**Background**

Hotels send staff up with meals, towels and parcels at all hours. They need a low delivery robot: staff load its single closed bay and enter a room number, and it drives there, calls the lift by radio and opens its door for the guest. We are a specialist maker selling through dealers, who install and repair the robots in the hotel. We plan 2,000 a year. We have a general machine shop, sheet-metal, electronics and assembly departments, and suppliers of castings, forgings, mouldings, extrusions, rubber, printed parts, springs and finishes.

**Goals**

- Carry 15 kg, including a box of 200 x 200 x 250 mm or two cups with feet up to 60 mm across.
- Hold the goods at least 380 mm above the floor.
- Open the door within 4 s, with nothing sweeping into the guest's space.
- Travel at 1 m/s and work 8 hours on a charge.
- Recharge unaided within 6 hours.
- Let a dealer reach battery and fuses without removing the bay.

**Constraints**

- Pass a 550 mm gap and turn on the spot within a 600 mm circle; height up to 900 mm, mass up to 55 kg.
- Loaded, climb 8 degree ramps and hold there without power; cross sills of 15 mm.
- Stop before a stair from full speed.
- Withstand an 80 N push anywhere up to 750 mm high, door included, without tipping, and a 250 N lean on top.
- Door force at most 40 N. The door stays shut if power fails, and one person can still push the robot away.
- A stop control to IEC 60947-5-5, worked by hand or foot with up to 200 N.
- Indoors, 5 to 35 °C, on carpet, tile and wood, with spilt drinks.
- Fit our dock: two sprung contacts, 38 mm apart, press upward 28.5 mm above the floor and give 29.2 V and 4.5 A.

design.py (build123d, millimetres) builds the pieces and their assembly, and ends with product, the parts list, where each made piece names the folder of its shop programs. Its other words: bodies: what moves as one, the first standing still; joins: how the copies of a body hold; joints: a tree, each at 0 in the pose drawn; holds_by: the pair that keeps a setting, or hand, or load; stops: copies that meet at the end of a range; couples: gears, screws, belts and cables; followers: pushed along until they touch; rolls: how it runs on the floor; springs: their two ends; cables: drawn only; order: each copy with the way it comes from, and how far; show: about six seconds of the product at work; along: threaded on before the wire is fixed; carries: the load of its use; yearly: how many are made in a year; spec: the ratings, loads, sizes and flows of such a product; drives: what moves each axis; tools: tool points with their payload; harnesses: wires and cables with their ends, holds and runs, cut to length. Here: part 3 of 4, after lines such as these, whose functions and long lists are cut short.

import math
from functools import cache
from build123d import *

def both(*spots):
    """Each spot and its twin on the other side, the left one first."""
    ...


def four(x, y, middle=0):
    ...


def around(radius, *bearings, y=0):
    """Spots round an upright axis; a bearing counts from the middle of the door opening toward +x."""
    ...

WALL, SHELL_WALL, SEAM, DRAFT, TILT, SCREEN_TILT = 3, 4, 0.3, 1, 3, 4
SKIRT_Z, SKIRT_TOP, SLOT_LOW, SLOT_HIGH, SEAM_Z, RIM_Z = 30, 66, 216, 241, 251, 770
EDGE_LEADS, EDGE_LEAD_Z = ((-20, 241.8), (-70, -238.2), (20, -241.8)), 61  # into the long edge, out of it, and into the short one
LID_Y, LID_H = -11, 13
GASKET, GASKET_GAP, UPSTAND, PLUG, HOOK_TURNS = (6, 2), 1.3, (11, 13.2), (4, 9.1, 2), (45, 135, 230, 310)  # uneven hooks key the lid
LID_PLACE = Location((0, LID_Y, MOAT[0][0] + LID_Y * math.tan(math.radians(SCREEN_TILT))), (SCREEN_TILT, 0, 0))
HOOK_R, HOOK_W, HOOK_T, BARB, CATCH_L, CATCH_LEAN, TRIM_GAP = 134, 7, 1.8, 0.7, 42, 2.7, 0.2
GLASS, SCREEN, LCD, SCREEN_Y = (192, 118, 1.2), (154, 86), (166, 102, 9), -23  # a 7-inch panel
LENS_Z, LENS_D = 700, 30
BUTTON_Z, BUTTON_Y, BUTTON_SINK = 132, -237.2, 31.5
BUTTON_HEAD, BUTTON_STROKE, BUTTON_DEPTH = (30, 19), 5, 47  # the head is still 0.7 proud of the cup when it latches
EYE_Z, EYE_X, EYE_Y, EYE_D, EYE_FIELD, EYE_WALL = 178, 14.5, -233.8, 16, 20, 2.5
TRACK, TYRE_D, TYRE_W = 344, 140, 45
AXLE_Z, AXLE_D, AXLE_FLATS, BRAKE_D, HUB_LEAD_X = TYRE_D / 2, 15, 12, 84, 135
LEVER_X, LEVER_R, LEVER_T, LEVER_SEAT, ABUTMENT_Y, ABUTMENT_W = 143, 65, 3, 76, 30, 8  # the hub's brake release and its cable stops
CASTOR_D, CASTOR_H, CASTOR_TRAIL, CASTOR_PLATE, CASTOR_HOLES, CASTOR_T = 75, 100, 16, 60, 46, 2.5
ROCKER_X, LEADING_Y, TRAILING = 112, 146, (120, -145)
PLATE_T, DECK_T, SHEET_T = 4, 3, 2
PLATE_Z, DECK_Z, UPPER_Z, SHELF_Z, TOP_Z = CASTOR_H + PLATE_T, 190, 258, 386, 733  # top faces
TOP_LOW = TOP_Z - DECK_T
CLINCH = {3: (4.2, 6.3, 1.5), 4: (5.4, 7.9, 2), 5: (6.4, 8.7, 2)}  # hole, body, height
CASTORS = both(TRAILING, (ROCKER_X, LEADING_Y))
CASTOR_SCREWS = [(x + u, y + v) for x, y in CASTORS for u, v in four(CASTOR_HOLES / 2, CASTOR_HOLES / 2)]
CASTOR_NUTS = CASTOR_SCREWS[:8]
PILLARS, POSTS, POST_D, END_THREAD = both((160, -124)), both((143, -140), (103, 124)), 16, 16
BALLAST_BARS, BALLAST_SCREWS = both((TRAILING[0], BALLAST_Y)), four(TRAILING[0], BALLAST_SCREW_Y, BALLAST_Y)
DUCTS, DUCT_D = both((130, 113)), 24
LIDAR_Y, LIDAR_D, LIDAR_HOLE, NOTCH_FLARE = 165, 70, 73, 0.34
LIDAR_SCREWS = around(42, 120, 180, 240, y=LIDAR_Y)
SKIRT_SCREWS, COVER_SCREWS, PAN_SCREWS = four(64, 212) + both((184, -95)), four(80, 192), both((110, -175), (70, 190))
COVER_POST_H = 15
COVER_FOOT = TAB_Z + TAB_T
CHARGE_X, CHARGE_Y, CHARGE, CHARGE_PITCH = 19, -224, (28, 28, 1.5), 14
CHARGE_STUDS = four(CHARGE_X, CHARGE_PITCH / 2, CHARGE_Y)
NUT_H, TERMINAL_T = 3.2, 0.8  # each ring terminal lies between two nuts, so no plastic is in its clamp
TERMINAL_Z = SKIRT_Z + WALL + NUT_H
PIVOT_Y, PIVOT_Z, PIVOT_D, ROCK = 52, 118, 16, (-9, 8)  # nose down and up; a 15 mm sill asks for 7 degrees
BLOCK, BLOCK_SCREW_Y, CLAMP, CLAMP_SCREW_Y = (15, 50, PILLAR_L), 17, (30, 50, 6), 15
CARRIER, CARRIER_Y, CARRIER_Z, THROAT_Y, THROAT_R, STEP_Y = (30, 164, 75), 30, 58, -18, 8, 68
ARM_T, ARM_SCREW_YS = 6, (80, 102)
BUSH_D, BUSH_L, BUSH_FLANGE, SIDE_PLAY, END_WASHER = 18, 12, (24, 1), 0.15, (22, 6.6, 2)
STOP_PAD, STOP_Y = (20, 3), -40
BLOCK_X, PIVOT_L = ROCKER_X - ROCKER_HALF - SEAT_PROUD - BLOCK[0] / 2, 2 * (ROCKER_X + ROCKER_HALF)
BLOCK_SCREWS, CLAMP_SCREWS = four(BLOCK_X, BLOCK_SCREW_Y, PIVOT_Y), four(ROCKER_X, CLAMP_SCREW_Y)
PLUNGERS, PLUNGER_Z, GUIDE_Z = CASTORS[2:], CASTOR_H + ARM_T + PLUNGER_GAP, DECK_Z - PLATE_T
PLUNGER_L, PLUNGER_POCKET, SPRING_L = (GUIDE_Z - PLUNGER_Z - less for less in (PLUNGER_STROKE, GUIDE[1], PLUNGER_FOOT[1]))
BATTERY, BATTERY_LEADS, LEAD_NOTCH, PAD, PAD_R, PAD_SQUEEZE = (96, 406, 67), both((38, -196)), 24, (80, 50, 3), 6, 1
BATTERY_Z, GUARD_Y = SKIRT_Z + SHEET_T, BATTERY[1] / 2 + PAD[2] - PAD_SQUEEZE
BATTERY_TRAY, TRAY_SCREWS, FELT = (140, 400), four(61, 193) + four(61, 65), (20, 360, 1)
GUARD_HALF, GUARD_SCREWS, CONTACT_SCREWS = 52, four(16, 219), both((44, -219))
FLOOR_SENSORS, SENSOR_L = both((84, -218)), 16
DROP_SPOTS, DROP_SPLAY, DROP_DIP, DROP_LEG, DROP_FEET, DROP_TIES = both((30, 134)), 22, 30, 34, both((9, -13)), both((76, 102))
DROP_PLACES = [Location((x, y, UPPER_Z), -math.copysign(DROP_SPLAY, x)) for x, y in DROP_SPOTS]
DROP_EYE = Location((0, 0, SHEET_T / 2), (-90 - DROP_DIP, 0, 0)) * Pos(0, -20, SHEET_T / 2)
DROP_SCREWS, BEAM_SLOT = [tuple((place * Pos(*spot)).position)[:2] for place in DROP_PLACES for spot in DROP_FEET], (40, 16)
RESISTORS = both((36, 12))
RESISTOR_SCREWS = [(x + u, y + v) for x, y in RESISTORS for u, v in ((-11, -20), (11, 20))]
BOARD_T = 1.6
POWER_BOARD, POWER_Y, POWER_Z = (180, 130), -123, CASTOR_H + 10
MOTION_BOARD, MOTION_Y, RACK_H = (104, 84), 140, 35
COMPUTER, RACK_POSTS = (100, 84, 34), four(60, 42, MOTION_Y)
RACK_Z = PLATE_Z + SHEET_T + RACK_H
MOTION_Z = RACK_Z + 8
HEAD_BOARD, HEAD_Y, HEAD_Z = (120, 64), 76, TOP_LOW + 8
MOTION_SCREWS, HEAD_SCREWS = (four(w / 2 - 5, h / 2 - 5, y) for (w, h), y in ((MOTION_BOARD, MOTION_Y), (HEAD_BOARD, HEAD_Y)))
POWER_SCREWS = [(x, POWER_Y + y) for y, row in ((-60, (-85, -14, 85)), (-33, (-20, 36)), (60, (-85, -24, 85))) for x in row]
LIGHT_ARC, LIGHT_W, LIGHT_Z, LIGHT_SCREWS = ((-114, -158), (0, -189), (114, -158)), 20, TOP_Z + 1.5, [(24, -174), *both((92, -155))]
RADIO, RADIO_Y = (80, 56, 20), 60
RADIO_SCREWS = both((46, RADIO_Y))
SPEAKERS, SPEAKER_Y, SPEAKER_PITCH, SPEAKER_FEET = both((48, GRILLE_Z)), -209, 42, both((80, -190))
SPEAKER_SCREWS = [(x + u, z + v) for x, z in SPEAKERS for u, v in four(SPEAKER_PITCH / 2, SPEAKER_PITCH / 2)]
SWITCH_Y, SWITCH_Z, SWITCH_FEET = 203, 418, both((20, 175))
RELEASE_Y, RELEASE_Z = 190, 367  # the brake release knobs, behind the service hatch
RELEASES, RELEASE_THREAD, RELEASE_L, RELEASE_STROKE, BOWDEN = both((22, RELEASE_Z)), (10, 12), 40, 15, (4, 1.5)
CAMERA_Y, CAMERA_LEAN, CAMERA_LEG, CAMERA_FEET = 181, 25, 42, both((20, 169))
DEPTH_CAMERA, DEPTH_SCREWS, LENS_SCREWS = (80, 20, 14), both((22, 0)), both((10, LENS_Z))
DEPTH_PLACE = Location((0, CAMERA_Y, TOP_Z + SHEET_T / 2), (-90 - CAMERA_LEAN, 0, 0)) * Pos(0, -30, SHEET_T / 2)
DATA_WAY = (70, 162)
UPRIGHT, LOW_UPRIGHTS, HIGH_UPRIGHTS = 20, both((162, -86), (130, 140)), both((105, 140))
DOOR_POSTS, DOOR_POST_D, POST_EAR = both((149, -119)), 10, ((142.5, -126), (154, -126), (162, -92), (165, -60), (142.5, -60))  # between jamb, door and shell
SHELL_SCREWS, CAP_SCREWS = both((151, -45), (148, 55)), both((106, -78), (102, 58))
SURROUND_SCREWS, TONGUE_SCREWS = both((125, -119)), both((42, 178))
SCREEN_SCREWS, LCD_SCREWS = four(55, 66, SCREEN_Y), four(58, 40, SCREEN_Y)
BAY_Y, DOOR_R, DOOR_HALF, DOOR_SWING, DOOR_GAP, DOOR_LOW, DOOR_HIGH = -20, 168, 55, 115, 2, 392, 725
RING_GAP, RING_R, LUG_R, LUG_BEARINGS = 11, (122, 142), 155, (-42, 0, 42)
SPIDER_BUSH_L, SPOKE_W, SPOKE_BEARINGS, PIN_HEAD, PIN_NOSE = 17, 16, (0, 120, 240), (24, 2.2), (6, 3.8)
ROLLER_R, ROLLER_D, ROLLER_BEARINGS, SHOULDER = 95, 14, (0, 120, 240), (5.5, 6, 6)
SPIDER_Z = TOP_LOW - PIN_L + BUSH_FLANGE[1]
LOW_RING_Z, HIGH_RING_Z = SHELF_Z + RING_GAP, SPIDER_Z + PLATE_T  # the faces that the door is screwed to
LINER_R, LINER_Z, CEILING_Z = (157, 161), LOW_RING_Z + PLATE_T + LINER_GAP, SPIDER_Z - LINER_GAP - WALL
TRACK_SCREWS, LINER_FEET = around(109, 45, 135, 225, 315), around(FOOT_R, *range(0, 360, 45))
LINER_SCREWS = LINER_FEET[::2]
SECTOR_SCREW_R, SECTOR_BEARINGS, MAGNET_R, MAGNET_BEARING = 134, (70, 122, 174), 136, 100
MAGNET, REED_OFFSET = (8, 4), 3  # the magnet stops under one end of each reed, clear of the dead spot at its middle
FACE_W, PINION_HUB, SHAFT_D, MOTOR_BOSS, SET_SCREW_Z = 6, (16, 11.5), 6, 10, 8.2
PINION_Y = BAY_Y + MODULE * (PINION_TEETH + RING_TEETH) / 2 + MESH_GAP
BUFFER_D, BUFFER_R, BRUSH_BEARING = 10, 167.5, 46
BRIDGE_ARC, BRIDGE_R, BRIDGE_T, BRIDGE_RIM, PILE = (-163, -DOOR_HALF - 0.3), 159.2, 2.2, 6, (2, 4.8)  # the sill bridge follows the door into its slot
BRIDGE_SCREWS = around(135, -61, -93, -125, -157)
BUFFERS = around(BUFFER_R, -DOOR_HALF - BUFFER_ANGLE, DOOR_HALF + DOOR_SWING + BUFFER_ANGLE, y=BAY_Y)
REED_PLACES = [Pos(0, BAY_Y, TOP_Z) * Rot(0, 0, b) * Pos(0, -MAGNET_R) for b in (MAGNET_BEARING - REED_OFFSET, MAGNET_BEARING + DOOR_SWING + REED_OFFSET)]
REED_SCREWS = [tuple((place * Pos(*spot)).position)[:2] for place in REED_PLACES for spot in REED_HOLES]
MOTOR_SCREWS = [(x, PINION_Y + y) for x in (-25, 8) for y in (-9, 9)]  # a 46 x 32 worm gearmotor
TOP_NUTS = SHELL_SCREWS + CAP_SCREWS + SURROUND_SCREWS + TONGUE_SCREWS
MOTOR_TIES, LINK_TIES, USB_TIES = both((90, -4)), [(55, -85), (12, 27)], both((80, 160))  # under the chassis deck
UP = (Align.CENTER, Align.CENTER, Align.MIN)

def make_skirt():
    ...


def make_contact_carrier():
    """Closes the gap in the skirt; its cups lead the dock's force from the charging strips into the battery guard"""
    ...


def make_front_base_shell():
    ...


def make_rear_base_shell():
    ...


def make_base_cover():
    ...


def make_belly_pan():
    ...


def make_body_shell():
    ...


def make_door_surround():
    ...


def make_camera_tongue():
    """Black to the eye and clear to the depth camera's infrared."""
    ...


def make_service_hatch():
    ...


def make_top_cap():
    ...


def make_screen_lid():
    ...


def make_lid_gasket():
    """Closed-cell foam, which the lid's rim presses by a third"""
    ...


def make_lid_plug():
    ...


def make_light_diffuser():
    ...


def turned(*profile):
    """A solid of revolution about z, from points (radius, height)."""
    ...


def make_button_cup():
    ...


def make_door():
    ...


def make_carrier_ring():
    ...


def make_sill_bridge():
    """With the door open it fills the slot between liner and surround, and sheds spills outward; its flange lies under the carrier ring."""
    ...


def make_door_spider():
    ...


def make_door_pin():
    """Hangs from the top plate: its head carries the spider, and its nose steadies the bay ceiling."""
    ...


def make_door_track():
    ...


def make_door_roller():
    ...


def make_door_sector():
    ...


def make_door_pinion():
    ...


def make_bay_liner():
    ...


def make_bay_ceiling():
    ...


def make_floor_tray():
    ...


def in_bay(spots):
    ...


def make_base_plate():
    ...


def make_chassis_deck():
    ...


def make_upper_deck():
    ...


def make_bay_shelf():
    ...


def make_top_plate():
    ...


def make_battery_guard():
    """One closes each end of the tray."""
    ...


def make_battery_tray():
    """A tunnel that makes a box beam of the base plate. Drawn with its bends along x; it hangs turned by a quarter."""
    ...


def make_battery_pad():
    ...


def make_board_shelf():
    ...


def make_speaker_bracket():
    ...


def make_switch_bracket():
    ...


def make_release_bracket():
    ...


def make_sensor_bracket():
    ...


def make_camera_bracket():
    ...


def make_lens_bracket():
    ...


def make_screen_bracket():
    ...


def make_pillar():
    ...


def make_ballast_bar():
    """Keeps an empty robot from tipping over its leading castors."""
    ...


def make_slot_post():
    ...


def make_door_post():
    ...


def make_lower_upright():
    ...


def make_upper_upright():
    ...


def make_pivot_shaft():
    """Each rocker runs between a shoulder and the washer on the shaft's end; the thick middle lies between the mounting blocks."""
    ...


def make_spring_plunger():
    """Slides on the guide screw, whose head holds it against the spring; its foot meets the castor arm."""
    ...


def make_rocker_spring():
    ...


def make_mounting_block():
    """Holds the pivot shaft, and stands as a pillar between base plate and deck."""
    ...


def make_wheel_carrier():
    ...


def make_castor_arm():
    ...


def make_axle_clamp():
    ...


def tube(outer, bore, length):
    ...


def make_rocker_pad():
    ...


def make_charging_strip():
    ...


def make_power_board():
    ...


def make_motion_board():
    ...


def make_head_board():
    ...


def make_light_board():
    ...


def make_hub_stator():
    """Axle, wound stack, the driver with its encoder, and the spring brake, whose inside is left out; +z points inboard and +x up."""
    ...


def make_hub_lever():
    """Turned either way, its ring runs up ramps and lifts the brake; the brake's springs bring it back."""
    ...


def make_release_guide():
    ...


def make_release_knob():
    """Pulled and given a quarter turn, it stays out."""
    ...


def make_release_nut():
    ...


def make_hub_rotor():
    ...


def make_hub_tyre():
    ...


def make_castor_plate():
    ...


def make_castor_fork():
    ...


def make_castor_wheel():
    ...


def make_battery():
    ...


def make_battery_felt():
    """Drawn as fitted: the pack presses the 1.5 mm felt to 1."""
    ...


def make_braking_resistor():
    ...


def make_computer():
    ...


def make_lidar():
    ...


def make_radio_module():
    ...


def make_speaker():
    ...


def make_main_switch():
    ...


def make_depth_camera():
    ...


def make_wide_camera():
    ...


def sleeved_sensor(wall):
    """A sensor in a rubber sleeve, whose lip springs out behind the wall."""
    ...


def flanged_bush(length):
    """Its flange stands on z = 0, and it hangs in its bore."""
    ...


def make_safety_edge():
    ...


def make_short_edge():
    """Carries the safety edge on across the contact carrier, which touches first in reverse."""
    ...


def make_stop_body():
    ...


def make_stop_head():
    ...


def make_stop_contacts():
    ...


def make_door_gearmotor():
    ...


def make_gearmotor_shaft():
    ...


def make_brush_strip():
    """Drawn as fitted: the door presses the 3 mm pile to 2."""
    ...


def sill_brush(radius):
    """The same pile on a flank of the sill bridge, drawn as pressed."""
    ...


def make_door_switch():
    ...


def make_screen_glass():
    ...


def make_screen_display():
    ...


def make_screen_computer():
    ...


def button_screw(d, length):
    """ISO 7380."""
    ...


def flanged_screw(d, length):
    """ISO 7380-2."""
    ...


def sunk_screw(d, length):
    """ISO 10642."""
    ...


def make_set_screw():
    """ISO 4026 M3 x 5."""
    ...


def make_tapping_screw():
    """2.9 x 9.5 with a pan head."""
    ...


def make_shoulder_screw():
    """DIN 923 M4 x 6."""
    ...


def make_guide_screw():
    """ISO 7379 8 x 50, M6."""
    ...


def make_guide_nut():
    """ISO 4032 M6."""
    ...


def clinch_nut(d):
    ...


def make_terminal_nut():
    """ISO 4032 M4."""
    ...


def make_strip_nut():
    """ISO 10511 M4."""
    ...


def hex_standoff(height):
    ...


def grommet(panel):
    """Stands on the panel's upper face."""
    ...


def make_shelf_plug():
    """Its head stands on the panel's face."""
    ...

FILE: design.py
# ================================================================ assembly
def on(z, spots, piece):
    """Copies that stand upright at this height."""
    return [Pos(x, y, z) * piece for x, y in spots]


def under(z, spots, piece):
    """Copies that hang upside down from this height."""
    return [Pos(x, y, z) * Rot(0, 180, 0) * piece for x, y in spots]


def facing(way, y, spots, piece):
    """Copies at spots (x, z) that look toward -y or +y."""
    return [Pos(x, y, z) * Rot(-90 * way, 0, 0) * piece for x, z in spots]


def on_pivot(x, piece, way=1):
    """A left and a right copy on the rockers' axis, which look outward, or inward."""
    return [Pos(side * x, PIVOT_Y, PIVOT_Z) * Rot(0, 90 * side * way, 0) * piece for side in (-1, 1)]


HUBS = [Rot(0, 0, turn) * Pos(TRACK / 2, 0, AXLE_Z) * Rot(0, -90, 0) for turn in (180, 0)]
SIDES, ENDS, BAY = both((ROCKER_X, 0)), (Rot(0, 0, 0), Rot(0, 0, 180)), Pos(0, BAY_Y)
FELT_PLACES = [*[Pos(side * BATTERY[0] / 2, 0, BATTERY_Z + BATTERY[2] / 2) * Rot(0, 90 * side, 0) for side in (-1, 1)], Pos(0, 0, BATTERY_Z + BATTERY[2])]
BUTTON = Pos(0, BUTTON_Y + BUTTON_SINK, BUTTON_Z) * Rot(90, 0, 0)
SCREEN_PLACE = LID_PLACE * Pos(0, SCREEN_Y, LID_H)
SCREEN_BACK = LID_H - GLASS[2] - LCD[2]
ROLLERS, DOOR_SCREWS = around(ROLLER_R, *ROLLER_BEARINGS, y=BAY_Y), around(LUG_R, *LUG_BEARINGS, y=BAY_Y)
CLAMP_Z = AXLE_Z - AXLE_FLATS / 2 - CLAMP[2]

if __name__ == "__main__":
    m3, m3_long, m4, m4_long, m5, m6 = (button_screw(*size) for size in ((3, 6), (3, 8), (4, 8), (4, 10), (5, 10), (6, 16)))
    m5_flanged, m6_flanged, tapping = flanged_screw(5, 10), flanged_screw(6, 12), make_tapping_screw()
    bush, rocker_pad, guard, battery_pad = flanged_bush(BUSH_L), make_rocker_pad(), make_battery_guard(), make_battery_pad()
    stator, rotor, tyre, bearing = make_hub_stator(), make_hub_rotor(), make_hub_tyre(), tube(32, AXLE_D + 0.04, 9)
    standoff, brush, lock_nut, plug = tube(CLINCH[3][0], 3, 8), make_brush_strip(), make_strip_nut(), make_lid_plug()
    assembly = Compound(children=[
        Pos(0, 0, PLATE_Z) * make_base_plate(),  # Base plate-1
        *on(PLATE_Z, CASTOR_NUTS, clinch_nut(5)),  # Castor nut
        *on(CASTOR_H, CASTORS, make_castor_plate()),  # Castor plate
        *on(CASTOR_H, CASTORS, make_castor_fork()),  # Castor fork
        *[Pos(x, y - CASTOR_TRAIL, CASTOR_D / 2) * Rot(0, 90, 0) * make_castor_wheel() for x, y in CASTORS],  # Castor wheel
        *under(CASTOR_H - CASTOR_T, CASTOR_SCREWS, m5),  # Castor screw
        *on(PLATE_Z, PILLARS, make_pillar()),  # Pillar
        *under(CASTOR_H, PILLARS, m6_flanged) + on(DECK_Z, PILLARS, m6_flanged),  # Pillar screw
        *[Pos(x, y, PLATE_Z) * turn * make_mounting_block() for (x, y), turn in zip(both((BLOCK_X, PIVOT_Y)), ENDS)],  # Mounting block
        *under(CASTOR_H, BLOCK_SCREWS, m6) + on(DECK_Z, BLOCK_SCREWS, m6),  # Block screw
        *on(PLATE_Z, BALLAST_BARS, make_ballast_bar()),  # Ballast bar
        *under(CASTOR_H, BALLAST_SCREWS, m6),  # Ballast screw
        Pos(-PIVOT_L / 2, PIVOT_Y, PIVOT_Z) * Rot(0, 90, 0) * make_pivot_shaft(),  # Pivot shaft-1
        *on_pivot(PIVOT_L / 2, tube(*END_WASHER)),  # Shaft washer
        *on_pivot(PIVOT_L / 2 + END_WASHER[2], m6),  # Shaft screw
        *on(0, SIDES, make_wheel_carrier()),  # Wheel carrier
        *on_pivot(ROCKER_X + CARRIER[0] / 2, bush) + on_pivot(ROCKER_X - CARRIER[0] / 2, bush, -1),  # Rocker bush
        *on(PLATE_Z, both((ROCKER_X, STOP_Y)), rocker_pad) + under(CASTOR_H, both((ROCKER_X, STOP_Y)), rocker_pad),  # Rocker pad
        *on(CASTOR_H, SIDES, make_castor_arm()),  # Castor arm
        *under(CASTOR_H, both(*[(ROCKER_X, y) for y in ARM_SCREW_YS]), m6),  # Arm screw
        *under(CLAMP_Z, SIDES, make_axle_clamp()),  # Axle clamp
        *under(CLAMP_Z, CLAMP_SCREWS, sunk_screw(5, 16)),  # Clamp screw
        *[hub * stator for hub in HUBS],  # Hub stator
        *[hub * Pos(0, 0, TRACK / 2 - LEVER_X) * make_hub_lever() for hub in HUBS],  # Hub lever
        *[hub * rotor for hub in HUBS],  # Hub rotor
        *[hub * tyre for hub in HUBS],  # Hub tyre
        *[hub * Pos(0, 0, z) * bearing for z in (-21, 12) for hub in HUBS],  # Hub bearing
        Pos(0, 0, BATTERY_Z) * make_battery(),  # Battery-1
        Rot(0, 0, 90) * make_battery_tray(),  # Battery tray-1
        *[place * make_battery_felt() for place in FELT_PLACES],  # Battery felt
        *under(CASTOR_H - SHEET_T, TRAY_SCREWS, m4),  # Tray screw
        *[turn * guard for turn in ENDS],  # Battery guard
        *[turn * Pos(0, -GUARD_Y, BATTERY_Z + BATTERY[2] / 2) * Rot(-90, 0, 0) * battery_pad for turn in ENDS],  # Battery pad
        *on(PLATE_Z, GUARD_SCREWS, m4),  # Guard screw
        *on(PLATE_Z, RESISTORS, make_braking_resistor()),  # Braking resistor
        *on(PLATE_Z + 2.5, RESISTOR_SCREWS, m3),  # Resistor screw
        *on(CASTOR_H, POWER_SCREWS, tube(CLINCH[3][0], 3, POWER_Z - CASTOR_H)),  # Power standoff
        Pos(0, POWER_Y, POWER_Z) * make_power_board(),  # Power board-1
        *on(POWER_Z + BOARD_T, POWER_SCREWS, m3),  # Power board screw
        *on(DECK_Z, DUCTS, grommet(PLATE_T)),  # Plate grommet
        Pos(0, 0, PLATE_Z) * make_computer(),  # Computer-1
        *on(PLATE_Z + SHEET_T, RACK_POSTS, hex_standoff(RACK_H)),  # Shelf standoff
        Pos(0, 0, RACK_Z) * make_board_shelf(),  # Board shelf-1
        *on(RACK_Z + SHEET_T, RACK_POSTS, m4),  # Shelf screw
        *on(RACK_Z, MOTION_SCREWS, standoff),  # Motion standoff
        Pos(0, MOTION_Y, MOTION_Z) * make_motion_board(),  # Motion board-1
        *on(MOTION_Z + BOARD_T, MOTION_SCREWS, m3),  # Motion board screw
        Pos() * make_skirt(),  # Skirt-1
        *under(CASTOR_H - WALL, SKIRT_SCREWS, m4),  # Skirt screw
        Pos() * make_safety_edge(),  # Safety edge-1
        *under(SKIRT_Z, FLOOR_SENSORS, sleeved_sensor(WALL)),  # Floor sensor
        Pos() * make_contact_carrier(),  # Contact carrier-1
        Pos() * make_short_edge(),  # Short safety edge-1
        *under(CASTOR_H - DECK_T - WALL, CONTACT_SCREWS, m4),  # Contact carrier screw
        *on(SKIRT_Z - CHARGE[2], both((CHARGE_X, CHARGE_Y)), make_charging_strip()),  # Charging strip
        *on(SKIRT_Z - CHARGE[2], CHARGE_STUDS, turned((0, 0), (2, 0), (2, 14.5), (1.55, 15), (0, 15))),  # Strip stud
        *on(SKIRT_Z + WALL, CHARGE_STUDS[:2], make_terminal_nut()),  # Terminal nut
        *on(TERMINAL_Z + TERMINAL_T, CHARGE_STUDS[:2], lock_nut) + on(SKIRT_Z + WALL, CHARGE_STUDS[2:], lock_nut),  # Strip nut
        Pos(0, 0, DECK_Z) * make_chassis_deck(),  # Chassis deck-1
        *on(PLUNGER_Z, PLUNGERS, make_spring_plunger()),  # Spring plunger
        *on(GUIDE_Z - SPRING_L, PLUNGERS, make_rocker_spring()),  # Rocker spring
        *under(GUIDE_Z, PLUNGERS, make_guide_screw()),  # Guide screw
        *on(DECK_Z, PLUNGERS, make_guide_nut()),  # Guide nut
        *on(DECK_Z, POSTS, make_slot_post()),  # Slot post
        *under(DECK_Z - PLATE_T, POSTS, m6_flanged) + on(UPPER_Z, POSTS, m6_flanged),  # Post screw
        Pos(0, LIDAR_Y, DECK_Z) * make_lidar(),  # Lidar-1
        *on(DECK_Z + 3, LIDAR_SCREWS, m4),  # Lidar screw
        Pos() * make_front_base_shell(),  # Front base shell-1
        Pos() * make_rear_base_shell(),  # Rear base shell-1
        *on(DECK_Z, COVER_SCREWS, hex_standoff(COVER_POST_H)),  # Cover standoff
        *facing(-1, BUTTON_Y, [(0, BUTTON_Z)], make_button_cup()),  # Button cup
        BUTTON * make_stop_body(),  # Emergency stop body-1
        BUTTON * make_stop_head(),  # Emergency stop button-1
        BUTTON * Pos(0, 0, -8) * tube(29, 22, 6),  # Emergency stop nut-1
        BUTTON * make_stop_contacts(),  # Emergency stop contacts-1
        *facing(-1, EYE_Y, both((EYE_X, EYE_Z)), sleeved_sensor(EYE_WALL)),  # Docking sensor
        Pos() * make_base_cover(),  # Base cover-1
        *on(COVER_FOOT + WALL, COVER_SCREWS, m4_long),  # Cover screw
        Pos() * make_belly_pan(),  # Belly pan-1
        Pos(0, 0, UPPER_Z) * make_upper_deck(),  # Upper deck-1
        *on(UPPER_Z, PAN_SCREWS, tapping),  # Pan screw
        *[place * make_sensor_bracket() for place in DROP_PLACES],  # Sensor bracket

        *on(UPPER_Z + SHEET_T, DROP_SCREWS, m3),  # Sensor bracket screw
        *[place * DROP_EYE * sleeved_sensor(SHEET_T) for place in DROP_PLACES],  # Drop sensor
        *on(UPPER_Z, LOW_UPRIGHTS, make_lower_upright()),  # Lower upright
        *on(SHELF_Z, HIGH_UPRIGHTS, make_upper_upright()),  # Upper upright
        *under(UPPER_Z - DECK_T, LOW_UPRIGHTS, m6) + on(SHELF_Z, LOW_UPRIGHTS, m6),  # Upright screw
        *under(SHELF_Z - DECK_T, HIGH_UPRIGHTS, m6) + on(TOP_Z, HIGH_UPRIGHTS, m6),  # Upright screw
        *on(SHELF_Z, DOOR_POSTS, make_door_post()),  # Door post
        *under(SHELF_Z - DECK_T, DOOR_POSTS, m5_flanged) + on(TOP_Z, DOOR_POSTS, m5_flanged),  # Door post screw
        Pos(0, RADIO_Y, UPPER_Z) * make_radio_module(),  # Radio module-1
        *on(UPPER_Z + 3, RADIO_SCREWS, m3),  # Radio screw
        Pos() * make_speaker_bracket(),  # Speaker bracket-1
        *facing(-1, SPEAKER_Y, SPEAKERS, make_speaker()),  # Speaker
        *facing(-1, SPEAKER_Y - 2, SPEAKER_SCREWS, m3),  # Speaker screw
        *on(UPPER_Z + DECK_T, SPEAKER_FEET, m3),  # Speaker bracket screw
        Pos(0, 0, SHELF_Z) * make_bay_shelf(),  # Bay shelf-1
        *on(SHELF_Z, DUCTS, grommet(DECK_T)) + on(TOP_Z, [DUCTS[0], DATA_WAY], grommet(DECK_T)),  # Bay grommet
        *under(SHELF_Z - DECK_T, DOOR_SCREWS, make_shelf_plug()),  # Shelf plug
        *under(SHELF_Z - DECK_T, BUFFERS, clinch_nut(4)),  # Shelf nut
        *on(SHELF_Z, BUFFERS, turned((0, -10), (2, -10), (2, 0), (BUFFER_D / 2, 0), (BUFFER_D / 2, 1.5), (0, 1.5))),  # Buffer stud
        *on(SHELF_Z + 1.5, BUFFERS, turned((0, 0), (BUFFER_D / 2, 0), (BUFFER_D / 2, 13.5), (0, 13.5))),  # Door buffer
        Pos() * make_switch_bracket(),  # Switch bracket-1
        *on(SHELF_Z + SHEET_T, SWITCH_FEET, m4_long),  # Switch bracket screw
        *facing(1, SWITCH_Y + 1, [(0, SWITCH_Z)], make_main_switch()),  # Main switch
        Pos() * make_release_bracket(),  # Release bracket-1
        *facing(1, RELEASE_Y, RELEASES, make_release_guide()),  # Release guide
        *facing(1, RELEASE_Y, RELEASES, make_release_knob()),  # Release knob
        *facing(-1, RELEASE_Y - SHEET_T, RELEASES, make_release_nut()),  # Release nut
        Pos(0, BAY_Y, SHELF_Z) * make_door_track(),  # Door track-1
        *under(SHELF_Z - DECK_T, in_bay(TRACK_SCREWS), tapping),  # Track screw
        Pos(0, BAY_Y, LOW_RING_Z) * make_carrier_ring(),  # Carrier ring-1
        BAY * make_sill_bridge(),  # Sill bridge-1
        *under(LOW_RING_Z - WALL, in_bay(BRIDGE_SCREWS), m4),  # Bridge screw
        BAY * sill_brush(BRIDGE_R - PILE[0] - 0.04),  # Inner sill brush-1
        BAY * sill_brush(DOOR_R - 0.02),  # Outer sill brush-1
        *under(LOW_RING_Z, ROLLERS, make_door_roller()),  # Door roller
        *under(LOW_RING_Z, ROLLERS, make_shoulder_screw()),  # Shoulder screw
        Pos(0, BAY_Y, SPIDER_Z) * make_door_spider(),  # Door spider-1
        *under(SPIDER_Z, [(0, BAY_Y)], flanged_bush(SPIDER_BUSH_L)),  # Spider bush
        Pos(0, BAY_Y, TOP_LOW) * make_door_pin(),  # Door pin-1
        Pos(0, BAY_Y, TOP_Z) * m6_flanged,  # Door pin screw-1
        BAY * make_door(),  # Door-1
        *under(LOW_RING_Z - WALL, DOOR_SCREWS, m4) + on(HIGH_RING_Z + WALL, DOOR_SCREWS, m4),  # Door screw
        Pos(0, BAY_Y, HIGH_RING_Z) * make_door_sector(),  # Door sector-1
        *on(HIGH_RING_Z + WALL, around(SECTOR_SCREW_R, *SECTOR_BEARINGS, y=BAY_Y), m4),  # Sector screw
        *on(HIGH_RING_Z, around(MAGNET_R, MAGNET_BEARING, y=BAY_Y), Cylinder(MAGNET[0] / 2, MAGNET[1], align=UP)),  # Door magnet
        BAY * make_bay_liner(),  # Bay liner-1
        Pos(0, BAY_Y, LINER_Z + WALL) * make_floor_tray(),  # Floor tray-1
        Pos(0, BAY_Y, CEILING_Z) * make_bay_ceiling(),  # Bay ceiling-1
        *under(SHELF_Z - DECK_T, in_bay(LINER_SCREWS), tapping),  # Liner screw
        Pos(0, 0, TOP_Z) * make_top_plate(),  # Top plate-1
        *under(TOP_LOW, TOP_NUTS, clinch_nut(4)),  # Top nut
        *under(TOP_LOW, LIGHT_SCREWS + REED_SCREWS, clinch_nut(3)),  # Small nut
        Pos(0, PINION_Y, TOP_Z) * make_door_gearmotor(),  # Door gearmotor-1
        Pos(0, PINION_Y, TOP_Z) * make_gearmotor_shaft(),  # Gearmotor shaft-1
        *under(TOP_LOW, MOTOR_SCREWS, m3),  # Gearmotor screw
        Pos(0, PINION_Y, HIGH_RING_Z) * make_door_pinion(),  # Door pinion-1
        Pos(7.5, PINION_Y, HIGH_RING_Z + SET_SCREW_Z) * Rot(0, 90, 0) * make_set_screw(),  # Set screw-1
        *[place * make_door_switch() for place in REED_PLACES],  # Door switch
        *on(TOP_Z + 2.5, REED_SCREWS, m3_long),  # Door switch screw
        *on(TOP_LOW, HEAD_SCREWS, standoff),  # Head standoff
        Pos(0, HEAD_Y, HEAD_Z) * make_head_board(),  # Head board-1
        *on(HEAD_Z + BOARD_T, HEAD_SCREWS, m3),  # Head board screw
        Pos() * make_camera_bracket(),  # Camera bracket-1
        Pos() * make_lens_bracket(),  # Lens bracket-1
        *under(TOP_LOW - SHEET_T, CAMERA_FEET, clinch_nut(4)) + under(SHELF_Z - DECK_T - SHEET_T, SWITCH_FEET, clinch_nut(4)),  # Bracket nut
        *on(TOP_Z + SHEET_T, CAMERA_FEET, m4_long),  # Camera bracket screw
        DEPTH_PLACE * make_depth_camera(),  # Depth camera-1
        *facing(1, CAMERA_Y + 1, [(0, LENS_Z)], make_wide_camera()),  # Wide camera
        *[DEPTH_PLACE * screw for screw in under(-SHEET_T, DEPTH_SCREWS, m3)] + facing(-1, CAMERA_Y - 1, LENS_SCREWS, m3),  # Camera screw
        Pos() * make_body_shell(),  # Body shell-1
        *on(TOP_Z + WALL, SHELL_SCREWS, m4),  # Shell screw
        Pos() * make_door_surround(),  # Door surround-1
        *[BAY * Rot(0, 0, side * BRUSH_BEARING) * brush for side in (-1, 1)],  # Brush strip
        Pos() * make_camera_tongue(),  # Camera tongue-1
        *on(TOP_Z + WALL, SURROUND_SCREWS + TONGUE_SCREWS, m4),  # Trim screw
        Pos() * make_service_hatch(),  # Service hatch-1
        Pos() * make_light_diffuser(),  # Light diffuser-1
        Pos(0, 0, LIGHT_Z) * make_light_board(),  # Light board-1
        *on(LIGHT_Z + BOARD_T, LIGHT_SCREWS, m3_long),  # Light screw
        Pos() * make_top_cap(),  # Top cap-1
        *on(TOP_Z + WALL, CAP_SCREWS, m4),  # Cap screw
        LID_PLACE * make_lid_gasket(),  # Lid gasket-1
        LID_PLACE * make_screen_lid(),  # Screen lid-1
        *[LID_PLACE * Rot(0, 0, turn) * Pos(HOOK_R + 0.55, 0, LID_H - PLUG[2] - 0.7) * plug for turn in HOOK_TURNS],  # Lid plug
        SCREEN_PLACE * make_screen_glass(),  # Screen glass-1
        SCREEN_PLACE * make_screen_display(),  # Screen display-1
        LID_PLACE * Pos(0, SCREEN_Y, SCREEN_BACK) * make_screen_computer(),  # Screen computer-1
        LID_PLACE * Pos(0, 0, SCREEN_BACK) * make_screen_bracket(),  # Screen bracket-1
        *[LID_PLACE * screw for screw in under(SCREEN_BACK - SHEET_T, LCD_SCREWS, m3)],  # Screen screw
        *[LID_PLACE * screw for screw in under(SCREEN_BACK - SHEET_T, SCREEN_SCREWS, tapping)],  # Lid screw
    ])


# ================================================================ product
ABOVE, BELOW, FRONT, BACK, LEFT, RIGHT = [0, 0, 1], [0, 0, -1], [0, -1, 0], [0, 1, 0], [-1, 0, 0], [1, 0, 0]
WHITE, BLACK, GLOSS = "#f1efe9 plastic", "#1b1b1e plastic", "#09090c gloss plastic"
STEEL, ALUMINIUM, HANDS = "mild steel S235", "aluminium 5052-H32", ((1, "left", -1), (2, "right", 1))
HUB = "brushless hub servo motor 24 V 150 W with driver, magnetic encoder and 5 N m spring-applied brake with release lever for a cable, 8.5 N m, 140 mm tyre, CANopen, IP65"
CASTOR = "swivel castor, top plate 60 x 60, 75 x 22 polyurethane, ball bearings, 50 kg"
STOP = "emergency stop button 22 mm, 30 mm head, latching, twist release (IEC 60947-5-5), 2 NC with push-in terminals at the back"
RELEASE = "turn-to-lock pull control, M10 x 1 bush, 20 mm knob, with a 4 mm Bowden cable that hooks in"
GEARMOTOR = "worm gear motor 12 V 60 rpm, 0.28 N m, 46 x 32, shaft 6 mm, with Hall encoder and suppression capacitors"
PANEL = "7-inch touchscreen 1024 x 600 with Android computer and microphones, 12 V 7 W"
BUFFER = "rubber buffer 10 x 15, one stud M4 x 10"


def some(name, *numbers):
    return [f"{name}-{n}" for n in numbers]


def run(name, last, first=1):
    return some(name, *range(first, last + 1))


def put(copies, way=ABOVE, travel=30):
    return {"put": [copies] if isinstance(copies, str) else copies, "from": list(way), "travel": travel}


def group(name, first, *steps):
    return {"group": name, "steps": [{"put": [first] if isinstance(first, str) else first}, *steps]}


def made(material, finish, *names):
    return {name: {"folder": name.lower().replace(" ", "_"), "material": material, "finish": finish} for name in names}


def standard(size, *names):
    return {name: {"bought": size} for name in names}


def unit(name, material, finish, grams, **more):
    return {"bought": name, "material": material, "finish": finish, "grams": grams, **more}


def thread(male, d, pitch, z0, z1, spots=((0, 0),)):
    return [{"male": male, "d": d, "pitch": pitch, "from": [x, y, z0], "to": [x, y, z1]} for x, y in spots]


def castor(n):
    return put([f"Castor plate-{n}", f"Castor fork-{n}", f"Castor wheel-{n}"], BELOW, 70)


def suspension_steps(n, hand, side):
    pair, outside, inside = (n, n + 2), (side, 0, 0), (-side, 0, 0)
    return [
        group(f"{hand} rocker", f"Wheel carrier-{n}", put(f"Rocker bush-{n}", outside), put(f"Rocker bush-{n + 2}", inside), put(f"Castor arm-{n}", BELOW, 60),
              put(some("Arm screw", *pair), BELOW, 70), castor(n + 2), put(run("Castor screw", 4 * n + 8, 4 * n + 5), BELOW, 110)),
        put(f"@{hand} rocker", outside, 120), put(f"Shaft washer-{n}", outside, 70), put(f"Shaft screw-{n}", outside, 80),
        put([f"Hub stator-{n}", f"Hub lever-{n}", f"Hub rotor-{n}", f"Hub tyre-{n}", *some("Hub bearing", *pair)], outside, 100),
        put(f"Axle clamp-{n}", BELOW, 80), put(some("Clamp screw", *pair), BELOW, 80)]


DEPTH_WAY = Plane(DEPTH_PLACE).z_dir
DROP_EYES = [Plane(place * DROP_EYE) for place in DROP_PLACES]
LID_UP = Plane(LID_PLACE).z_dir
ORDER = [
    {"put": ["Base plate-1"]}, put(run("Power standoff", len(POWER_SCREWS)), BELOW), put(run("Castor nut", 8)), put(run("Rocker pad", 2)), put(run("Rocker pad", 4, 3), BELOW),
    put("Battery felt-3", BELOW), group("tray", "Battery tray-1", put("Battery felt-1", RIGHT), put("Battery felt-2", LEFT)),
    put("@tray", BELOW), put(run("Tray screw", 8), BELOW, 100), put(run("Ballast bar", 2)), put(run("Ballast screw", 4), BELOW, 100),
    castor(1), castor(2), put(run("Castor screw", 8), BELOW, 110),
    group("pivot", "Pivot shaft-1", put("Mounting block-1", LEFT, 60), put("Mounting block-2", RIGHT, 60)),  # the compound cures with the blocks screwed down
    put("@pivot"), put(run("Pillar", 2)), put(run("Pillar screw", 2) + run("Block screw", 4), BELOW, 120),
    *[step for hand in HANDS for step in suspension_steps(*hand)],
    group("nose guard", "Battery guard-2", put("Battery pad-2", FRONT)), put("@nose guard", BACK), put(run("Guard screw", 4, 3), travel=100),
    put(run("Braking resistor", 2), travel=100), put(run("Resistor screw", 4), travel=100),
    put("Power board-1", travel=100), put(run("Power board screw", len(POWER_SCREWS)), travel=100),
    put("Computer-1", travel=100), put(run("Shelf standoff", 4), travel=110),
    group("board shelf", "Board shelf-1", put(run("Motion standoff", 4), BELOW), put("Motion board-1"), put(run("Motion board screw", 4))),
    put("@board shelf", travel=70), put(run("Shelf screw", 4), travel=70),
    group("deck", "Chassis deck-1", put(run("Slot post", 4)), put(run("Post screw", 4), BELOW), put(run("Plate grommet", 2) + run("Cover standoff", 4), travel=80),
          put(run("Rocker spring", 2), BELOW), put(run("Spring plunger", 2), BELOW, 80), put(run("Guide screw", 2), BELOW, 100), put(run("Guide nut", 2), travel=80)),
    put("@deck"), put(run("Pillar screw", 4, 3) + run("Block screw", 8, 5), travel=90), put("Lidar-1", travel=80), put(run("Lidar screw", 3), travel=80),
    group("skirt", "Skirt-1", put("Safety edge-1", BELOW, 50), put(run("Floor sensor", 2), BELOW)), put("@skirt", BELOW, 110), put(run("Skirt screw", 6), BELOW, 110),
    *[group(f"{hand} strip", f"Charging strip-{n}", put(some("Strip stud", n, n + 2), BELOW)) for n, hand, _ in HANDS],
    group("contacts", "Contact carrier-1", put("Short safety edge-1", FRONT), put("@left strip", BELOW), put("@right strip", BELOW), put(run("Terminal nut", 2), travel=70),
          put(run("Strip nut", 4), travel=70), put("Battery guard-1", BACK), put(run("Contact carrier screw", 2), BELOW, 80), put("Battery pad-1", BACK)),
    put("Battery-1", FRONT, 460), put("@contacts", FRONT, 60), put(run("Guard screw", 2), travel=170),
    group("front shell", "Front base shell-1", put("Button cup-1", FRONT, 50), put(["Emergency stop body-1", "Emergency stop button-1"], FRONT, 60),
          put("Emergency stop nut-1", BACK), put("Emergency stop contacts-1", BACK), put(run("Docking sensor", 2), FRONT)),
    put("Rear base shell-1", BACK, 250), put("@front shell", FRONT, 250), put("Base cover-1", travel=80), put(run("Cover screw", 4), travel=80),
    group("speakers", "Speaker bracket-1", put(run("Speaker", 2), FRONT, 50), put(run("Speaker screw", 8), FRONT)),
    *[group(f"{hand} drop sensor", f"Sensor bracket-{n}", put(f"Drop sensor-{n}", DROP_EYES[n - 1].z_dir)) for n, hand, _ in HANDS],
    group("upper deck", "Upper deck-1", put(run("Lower upright", 4)), put(run("Upright screw", 4), BELOW), put("Belly pan-1", BELOW),
          put(run("Pan screw", 4), travel=140), put("@speakers", travel=140), put(run("Speaker bracket screw", 2), travel=140),
          put("Radio module-1", travel=140), put(run("Radio screw", 2), travel=140),
          put("@left drop sensor", travel=140), put("@right drop sensor", travel=140), put(run("Sensor bracket screw", 4), travel=140)),
    put("@upper deck"), put(run("Post screw", 8, 5), travel=150),
    group("bridge", "Sill bridge-1", put("Inner sill brush-1"), put("Outer sill brush-1")),
    group("lower ring", "Carrier ring-1", put(run("Door roller", 3), BELOW), put(run("Shoulder screw", 3), BELOW), put("@bridge", BELOW, 50), put(run("Bridge screw", 4), BELOW)),
    group("brake release", "Release bracket-1", put(run("Bracket nut", 4, 3), BELOW), *[put([f"Release guide-{n}", f"Release knob-{n}"], BACK, 50) for n in (1, 2)],
          put(run("Release nut", 2), FRONT, 50)),
    group("spider", "Door spider-1", put("Spider bush-1", BELOW), put("Door magnet-1"), put("Door sector-1"), put(run("Sector screw", 3))),
    group("depth camera", "Camera bracket-1", put("Depth camera-1", DEPTH_WAY), put(run("Camera screw", 2), -DEPTH_WAY)),
    group("wide camera", "Lens bracket-1", put(run("Bracket nut", 2), BELOW, 60), put("Wide camera-1", BACK), put(run("Camera screw", 4, 3), FRONT)),
    group("top plate", "Top plate-1", put(run("Top nut", len(TOP_NUTS)) + run("Small nut", 7) + run("Head standoff", 4), BELOW), put(run("Bay grommet", 4, 3)),
          put(["Door gearmotor-1", "Gearmotor shaft-1"]), put(run("Gearmotor screw", 4), BELOW),
          put("Door pinion-1", BELOW), put("Set screw-1", RIGHT), put(run("Door switch", 2)), put(run("Door switch screw", 4)),
          put("@wide camera", BELOW), put("@depth camera"), put(run("Camera bracket screw", 2), travel=60),
          put("@spider", BELOW, 60), put("Door pin-1", BELOW, 60), put("Door pin screw-1", travel=60)),
    group("bay", "Bay shelf-1", put(run("Shelf nut", 2), BELOW), put(run("Bay grommet", 2)), put("Door track-1"), put(run("Track screw", 4), BELOW),
          *[put([f"Buffer stud-{n}", f"Door buffer-{n}"]) for n in (1, 2)],
          put("@brake release", BELOW), put("Switch bracket-1"), put(run("Switch bracket screw", 2), travel=60), put("Main switch-1", BACK, 40),
          put("@lower ring", travel=60), put("Bay liner-1", travel=60), put(run("Liner screw", 4), BELOW), put("Floor tray-1", travel=320),
          put("Bay ceiling-1"), put(run("Upper upright", 2), BACK, 100), put(run("Upright screw", 10, 9), BELOW),
          put(run("Door post", 2), travel=340), put(run("Door post screw", 2), BELOW), put("@top plate", travel=60),
          put(run("Door post screw", 4, 3) + run("Upright screw", 12, 11), travel=70),
          put("Door-1", FRONT, 120), put(run("Door screw", 3), BELOW), put(run("Shelf plug", 3), BELOW), put(run("Door screw", 6, 4), travel=70),
          put("Head board-1", travel=50), put(run("Head board screw", 4), travel=50)),
    put("@bay"), put(run("Upright screw", 8, 5), travel=410),
    put("Body shell-1", travel=540), put(run("Shell screw", 4), travel=70),
    group("surround", "Door surround-1", put(run("Brush strip", 2), BACK)),
    put("@surround", FRONT, 140), put("Camera tongue-1", BACK, 80), put(run("Trim screw", 4), travel=70), put("Service hatch-1", BACK),
    put("Light diffuser-1", travel=60), put("Light board-1", travel=60), put(run("Light screw", 3), travel=60),
    put("Top cap-1", travel=60), put(run("Cap screw", 4), travel=70), put("Lid gasket-1"),
    group("lid", "Screen lid-1", put(["Screen glass-1", "Screen display-1", "Screen computer-1"], LID_UP), put("Screen bracket-1", -LID_UP),
          put(run("Screen screw", 4) + run("Lid screw", 4), -LID_UP), put(run("Lid plug", 4), LID_UP)),
    put("@lid", LID_UP, 50)]

# ---- Wiring
# Rails: 25.6 V from the battery, 20 A fuse, dead until the main switch closes the pack's switch input; 25.6 V to each wheel, 10 A fuse;
#   29.2 V, 4.5 A in from the charging strips, 7 A fuse and diodes; two 12 V, 2.5 A converters, for the base and for the head, with a 3 A fuse each;
#   25.6 V for the brakes and 12 V for the door, 2 A fuses; light and screen, 1 A fuses; 5 V, 1 A and 3.3 V on the motion and the head board;
#   5 V, 2 A for the amplifier alone; 5 V for lidar, radio and cameras from the computer's USB ports.
# Wheels: driver, encoder and chopper are in the hub. Its winding takes 7 A rated and 21 A for a second; the driver draws 10 A at most.
#   Each wheel's lead goes to the power board, for supply and brake, to its resistor, and to CAN on the motion board.
# Brakes: spring-applied, 5 N m each against 4.2 N m loaded on 10 degrees; 0.24 m to stop from 1 m/s, the controller's cap. They lift with 12 W and are held with 3 W.
#   Without power, a knob behind the service hatch lifts each by a Bowden cable. Before it sets off, the robot drives against both brakes, and stays if one slips.
# Stop button: one contact feeds the coils of two 30 A relays in series before the wheels, and of the relay for brakes and door; "Stop" lead.
#   The motion board reads the other. All three relays stay out until the head is twisted free and the stop is reset on the screen.
#   The motion board then precharges the hubs, and finds a welded relay by V_DRIVE.
# Battery: charge, current and temperature over CAN, by "Link". Main switch: by the trunks and "Link".
# Docking sensors, a sender and a receiver: "Docking" lead, then "Link". Floor sensors, at the door end: a lead each, then "Link". Drop sensors: a lead each.
#   Safety edges: the long one has its own lead, and the short one, with the end resistor, lies in series by the "Edge" leads.
#   The robot reverses only to dock, at 0.02 m/s, from which it stops within the edge's 3 mm. At speed, lidar and depth camera keep it from touching.
# CAN pairs are twisted, also inside the braid; the bus ends in 120 ohm on the motion and the head board.
# Door motor: bridge on the head board, which also reads its encoder and both reed switches, and drives light and speakers.
def socket(board, ref, **more):
    return {"board": f"{board} board-1", "ref": ref, **more}


def end(copy, by, at, out, **more):
    return {"on": copy, "by": by, "at": list(at), "out": list(out), **more}


def tie(copy, at, along=ABOVE):
    return {"tie": copy, "at": list(at), "along": along}


def wires(first, second, size, *cores):
    """Each core is its net, its pin at each end, its colour and its amps."""
    return [[net, f"{first}.{a}", f"{second}.{b}", f"{size} {colour}", amps] for net, a, b, colour, amps in cores]


def harness(name, after, ends, runs, holds=None, **cores):
    return {"name": name, "after": after, "ends": ends, "holds": holds or {}, "runs": runs, **cores}


def usb(first, second, amps):
    return {"kind": "USB cable", "d": 3.2, "from": first, "to": second, "amps": amps}


def port(n):
    return end("Computer-1", "USB-C", (14 * n - 22, PORT_Y, PORT_Z), BACK, row=RIGHT)


def deck_tie(spot, bundle, along=BACK):
    return {**tie("Chassis deck-1", (*spot, DECK_Z - PLATE_T - bundle / 2), along), "after": "Pillar screw-3"}


def straight(first, second, pins, signal):
    """Wires from each pin to its like; pins are (net, colour, amps)."""
    return [wire for pin, (net, colour, amps) in enumerate(pins, 1) for wire in wires(first, second, "AWG22" if amps > 1 else signal, (net, pin, pin, colour, amps))]


def wheel_lead(n, hand, side):
    rail, (x, y), (_, tie_y) = f"WHEEL_{hand[0].upper()}", RESISTORS[n - 1], MOTOR_TIES[n - 1]
    return harness(
        f"{hand.title()} wheel", "Shelf screw-1",
        {"hub": end(f"Hub stator-{n}", "lead", (side * HUB_LEAD_X, 0, AXLE_Z + BRAKE_D / 2), ABOVE, row=BACK, pitch=0.8),
         "power": socket("Power", f"J{n + 1}", keyed="both sockets give the same supply"),
         "brake": socket("Power", f"J{n + 7}", keyed="both sockets lie on one circuit"),
         "can": socket("Motion", f"J{n + 1}", keyed="both sockets lie on one bus"),
         "resistor": end(f"Braking resistor-{n}", "solder", (x, y - 25, PLATE_Z + 8), FRONT, row=RIGHT, pitch=6)},
        [{"via": ["hub", 110, [side * 130, -2, 166], "deck"], "cover": "braid"}, ["deck", 24.5, "fork"],
         ["fork", (110, 150)[n - 1], [(-40, 10)[n - 1], -35, 172], "power"], ["fork", 120, [side * 22, -35, 160], "brake"], ["fork", 100, [side * 36, -32, 140], "resistor"],
         {"via": ["fork", 140, [side * 42, 25, 174], [side * 36, 85, 182], "can"], "cover": "twisted"}],
        {"deck": deck_tie(MOTOR_TIES[n - 1], 9.4, RIGHT), "fork": {"at": [side * 66, tie_y, 180], "along": RIGHT}},
        wires=wires("hub", "power", "AWG16 silicone", ("GND", 1, 1, "black", 7), (rail, 2, 2, "red", 7))
        + wires("hub", "resistor", "AWG16 silicone", (f"RB-{n}", 3, 1, "blue", 3), (f"RB+{n}", 4, 2, "brown", 3))
        + wires("hub", "can", "AWG26 flex", ("CANH", 5, 1, "yellow", 0.05), ("CANL", 6, 2, "orange", 0.05), ("GND", 7, 3, "black", 0.05))
        + wires("hub", "brake", "AWG22 silicone", ("BRAKE", 8, 1, "white", 0.5), ("BRAKE_LOW", 9, 2, "grey", 0.5)))


def floor_lead(n, ref, *way):
    (x, y), (cup_x, cup_y) = FLOOR_SENSORS[n - 1], SKIRT_SCREWS[n - 1]
    return harness(f"Floor {n}", "Skirt screw-1",
                   {"sensor": end(f"Floor sensor-{n}", "lead", (x, y, SKIRT_Z + SENSOR_L), ABOVE), "board": socket("Power", ref, keyed="each lead reaches only its own socket")},
                   [{"via": ["sensor", 35, "cup", *way, "board"], "cover": "sleeve"}], {"cup": tie("Skirt-1", (cup_x + math.copysign(8.7, x), cup_y, 76))},
                   wires=straight("sensor", "board", (("+5V", "red", 0.02), (f"FLOOR_{n}", "white", 0.01), ("GND", "black", 0.02)), "AWG26"))


def drop_lead(n, hand, side):
    eye, duct = DROP_EYES[n - 1], (side * (DUCT_X - 5), DUCT_Y)
    return harness(f"{hand.title()} drop", "Post screw-5",
                   {"sensor": end(f"Drop sensor-{n}", "JST GH 3", eye.origin - eye.z_dir * SENSOR_L, -eye.z_dir, row=list(eye.x_dir)),
                    "board": socket("Motion", f"J{n + 5}", keyed="each lead reaches only its own socket", after="Shelf screw-1")},
                   [{"via": ["sensor", 85, [side * 32, 106, 284], "deck", 285, [side * 114, 108, 272], [*duct, SLOT_HIGH], [*duct, DECK_Z], [side * 104, 106, 166], [side * 48, 164, 178], "board"],
                     "cover": "sleeve"}], {"deck": tie("Upper deck-1", (*DROP_TIES[n - 1], UPPER_Z + 1.5), RIGHT)},
                   wires=straight("sensor", "board", (("+5V", "red", 0.07), (f"FLOOR_{n + 2}", "white", 0.01), ("GND", "black", 0.07)), "AWG26"))


def release_cable(n, hand, side):
    """Sheath and wire of a Bowden cable. It is hooked to the hub first, led up the duct with the trunk, and hooked to its knob once the bay is on."""
    x, duct, z = RELEASES[n - 1][0], (side * DUCT_X, DUCT_Y - 5.3), AXLE_Z + LEVER_R
    sheath = [["chassis", [x, RELEASE_Y - RELEASE_L, RELEASE_Z], FRONT], ["chassis", [side * 76, 88, 360], [side, 0, -0.2]], ["chassis", [*duct, UPPER_Z + 12], BELOW],
              ["chassis", [*duct, GUIDE_Z - 4], BELOW], [f"{hand} carrier", [side * LEVER_X, ABUTMENT_Y + ABUTMENT_W, z], FRONT], [f"{hand} carrier", [side * LEVER_X, ABUTMENT_Y, z], FRONT]]
    wire = [[f"{hand} release knob", [x, RELEASE_Y - RELEASE_L + 5, RELEASE_Z], FRONT], *sheath, [f"{hand} brake lever", [side * LEVER_X, 6, z], FRONT]]
    return [{"d": BOWDEN[0], "finish": "black plastic", "through": sheath}, {"d": BOWDEN[1], "finish": "steel", "through": wire}]


def door_switch_lead(n, net, *way):
    place = Plane(REED_PLACES[n - 1])
    out = place.x_dir * (1, -1)[n - 1]
    return harness(f"Door {net.lower()}", "Head board screw-1",
                   {"reed": end(f"Door switch-{n}", "lead", place.origin + out * 12 + (0, 0, 3), out),
                    "head": socket("Head", f"J{n + 3}", keyed="each lead reaches only its own socket")},
                   [{"via": ["reed", *way, "head"], "cover": "twisted"}], wires=wires("reed", "head", "AWG26", (net, 1, 1, "white", 0.01), ("GND", 2, 2, "black", 0.01)))


PORT_Y, PORT_Z = MOTION_Y + COMPUTER[1] / 2, PLATE_Z + 15
(DUCT_X, DUCT_Y), (LOW_X, LOW_Y), (HIGH_X, HIGH_Y), TIE_HEIGHTS = DUCTS[1], LOW_UPRIGHTS[3], HIGH_UPRIGHTS[1], (440, 550, 660)
STOP_BACK, EYE_BACK, BATTERY_TOP = BUTTON_Y + BUTTON_SINK + BUTTON_DEPTH, EYE_Y + SENSOR_L, BATTERY_Z + BATTERY[2]
LINK = [("+12V", "red", 2.5), ("ENABLE", "green", 0.01), ("BYPASS", "blue", 0.01), ("LIFT", "brown", 0.01), ("STOP", "yellow", 0.01), ("+5V", "pink", 0.1),
        ("CANH", "yellow", 0.05), ("ON", "white", 0.01), ("+12VD", "violet", 1.4), ("+12VH", "orange", 1.2), ("GND", "black", 2.5), ("V_DRIVE", "violet", 0.01),
        ("V_CHARGE", "grey", 0.01), ("PING", "blue", 0.01), ("ECHO", "brown", 0.01), ("FLOOR_1", "white", 0.01), ("CANL", "green", 0.05), ("ON_RET", "grey", 0.01),
        ("FLOOR_2", "pink", 0.01), ("GND", "black", 2.5)]
TRUNK = [("+12VH", "orange", 1.2), ("CANH", "yellow", 0.05), ("ON", "white", 0.01), ("+12VD", "violet", 1.4),
         ("GND", "black", 1.3), ("CANL", "green", 0.05), ("ON_RET", "grey", 0.01), ("GND", "black", 1.3)]
PACK_DATA = [("CANH", "yellow", 0.05), ("CANL", "green", 0.05), ("ON", "white", 0.01), ("ON_RET", "grey", 0.01)]
EDGE_PAIR, EDGE_PLUG = [("EDGE", "white", 0.01), ("GND", "black", 0.01)], (-6, -GUARD_Y - DECK_T - 5, 70)
HARNESSES = [
    harness("Battery", "Guard screw-1", {"pack": end("Battery-1", "lead", (*BATTERY_LEADS[0], BATTERY_TOP), ABOVE, row=LEFT, pitch=5), "power": socket("Power", "J1")},
            [["pack", 110, [-37, -178, 166], "power"]], wires=wires("pack", "power", "AWG12 silicone", ("GND", 1, 1, "black", 18), ("BAT", 2, 2, "red", 18))),
    harness("Battery data", "Guard screw-1", {"pack": end("Battery-1", "lead", (*BATTERY_LEADS[1], BATTERY_TOP), ABOVE, row=RIGHT), "power": socket("Power", "J10")},
            [{"via": ["pack", 80, [44, -190, 142], "power"], "cover": "twisted"}], wires=straight("pack", "power", PACK_DATA, "AWG26")),
    *[wheel_lead(*hand) for hand in HANDS],
    harness("Link", "Shelf screw-1", {"power": socket("Power", "J5"), "motion": socket("Motion", "J1")},
            [{"via": ["power", 100, [60, -132, 168], "front", 135, [15, -25, 190], "back", 120, [4, 82, 202], "motion"], "cover": "braid"}],
            {name: deck_tie(spot, 7.6) for name, spot in zip(("front", "back"), LINK_TIES)}, wires=straight("power", "motion", LINK, "AWG26")),
    harness("Computer", "Shelf screw-1", {"motion": socket("Motion", "J4"), "computer": end("Computer-1", "JST XH 4", (COMPUTER[0] / 2, MOTION_Y - 10, PORT_Z + 6), RIGHT, row=BACK)},
            [["motion", 70, [74, MOTION_Y - 10, 140], "computer"]],
            wires=wires("motion", "computer", "AWG22", ("+12V", 1, 1, "red", 2), ("GND", 2, 2, "black", 2)) + wires("motion", "computer", "AWG26", ("TX", 3, 3, "green", 0.01), ("RX", 4, 4, "white", 0.01))),
    harness("Charge", "Terminal nut-1",
            {**{hand: end(f"Strip stud-{n}", "ring M4", (*CHARGE_STUDS[n - 1], TERMINAL_Z), out, row=ABOVE) for (n, hand, _), out in zip(HANDS, ((0.8, 0.5, 0), (-0.8, 0.2, 0)))},
             "power": socket("Power", "J4", after="Guard screw-1")},
            [["left", 48, "fork"], ["right", 44, "fork"], {"via": ["fork", 135, [27, -232, 100], [34, -215, 135], [31, -192, 148], "power"], "cover": "sleeve"}],
            {"fork": {"at": [6, -232, 76], "along": ABOVE}},
            wires=wires("left", "power", "AWG18 silicone", ("CHARGE", 1, 1, "red", 4.5)) + wires("right", "power", "AWG18 silicone", ("GND", 1, 2, "black", 4.5))),
    harness("Lidar", "Lidar screw-1", {"lidar": end("Lidar-1", "lead", (0, LIDAR_Y - LIDAR_D / 2, DECK_Z + 12), (-0.6, -0.8, 0)), "usb": port(1)},
            [["lidar", 152, [-46, 92, 196], [-72, 120, 180], "deck", 142, [-70, 202, 166], [-35, 220, 132], "usb"]], {"deck": deck_tie(USB_TIES[0], 3.4)},
            cables=[usb("lidar", "usb", 0.4)]),
    floor_lead(1, "J11", 115, [-84, -218, 104], [-78, -196, 142]), floor_lead(2, "J12", 115, [84, -218, 104], [78, -196, 142]),
    *[drop_lead(*hand) for hand in HANDS],
    harness("Safety edge", "Skirt screw-1", {"edge": end("Safety edge-1", "lead", (*EDGE_LEADS[0], EDGE_LEAD_Z), FRONT), "motion": socket("Motion", "J8")},
            [{"via": ["edge", 170, [-20, 231, 80], [-20, 231, 125], [-20, 196, 176], "motion"], "cover": "twisted"}],
            wires=straight("edge", "motion", EDGE_PAIR, "AWG26")),
    *[harness(f"Edge {name}", "Guard screw-1",  # this plug pair is parted to take the battery out
              {"edge": end(copy, "lead", (*spot, EDGE_LEAD_Z), BACK), "plug": end("Battery guard-1", "JST SM 2", EDGE_PLUG, out, row=ABOVE, mates=f"Edge {other}.plug")},
              [{"via": ["edge", *way, "plug"], "cover": "twisted"}], wires=straight("edge", "plug", EDGE_PAIR, "AWG26"))
      for name, other, copy, spot, out, way in (("out", "in", "Safety edge-1", EDGE_LEADS[1], LEFT, (75, [-62, -227, 66], [-44, -231, 72], [-30, -220, 72])),
                                                ("in", "out", "Short safety edge-1", EDGE_LEADS[2], RIGHT, (40, [19, -222, 65])))],

    harness("Stop", "Emergency stop contacts-1",  # this lead and the next are long enough to be plugged with the shell drawn off
            {"button": end("Emergency stop contacts-1", "ferrule", (0, STOP_BACK, BUTTON_Z), BACK, pins={str(n): [x, STOP_BACK, z] for n, (x, z) in enumerate(four(12, 5, BUTTON_Z), 1)}),
             "power": socket("Power", "J6", after="@front shell")},
            [{"via": ["button", 190, [0, -112, 140], [22, -108, 166], [34, -155, 160], "power"], "cover": "sleeve"}],
            wires=wires("button", "power", "AWG22", ("+12V", 1, 1, "red", 0.2), ("COIL", 2, 2, "orange", 0.2), ("STOP", 3, 3, "yellow", 0.01), ("GND", 4, 4, "black", 0.01))),
    harness("Docking", "Docking sensor-1",
            {**{hand: end(f"Docking sensor-{n}", "lead", (side * EYE_X, EYE_BACK, EYE_Z), BACK) for n, hand, side in HANDS}, "power": socket("Power", "J7", after="@front shell")},
            [["left", 38, "fork"], ["right", 29, "fork"], {"via": ["fork", 190, [10, -128, 185], [42, -128, 190], [50, -166, 165], "power"], "cover": "sleeve"}],
            {"fork": {"at": [8, -194, EYE_Z - 2], "along": BACK}},
            wires=[wire for (n, hand, _), net in zip(HANDS, ("PING", "ECHO"))
                   for wire in wires(hand, "power", "AWG26", ("+5V", 1, 3 * n - 2, "red", 0.02), (net, 2, 3 * n - 1, "white", 0.01), ("GND", 3, 3 * n, "black", 0.02))]),
    harness("Base trunk", "Post screw-5",
            {"motion": socket("Motion", "J5", after="Shelf screw-1"), "up": end("Lower upright-3", "Micro-Fit 2x4", (-DUCT_X, LOW_Y - 16, 325), BELOW, row=RIGHT, mates="Body trunk.down")},
            [{"via": ["motion", 200, [-108, 120, 156], [-DUCT_X, DUCT_Y, DECK_Z], [-DUCT_X, DUCT_Y, SLOT_HIGH], "post", 30, "up"], "cover": "braid"}],
            {"post": tie("Lower upright-3", (-LOW_X, LOW_Y - 13, 288))}, wires=straight("motion", "up", TRUNK, "AWG24")),
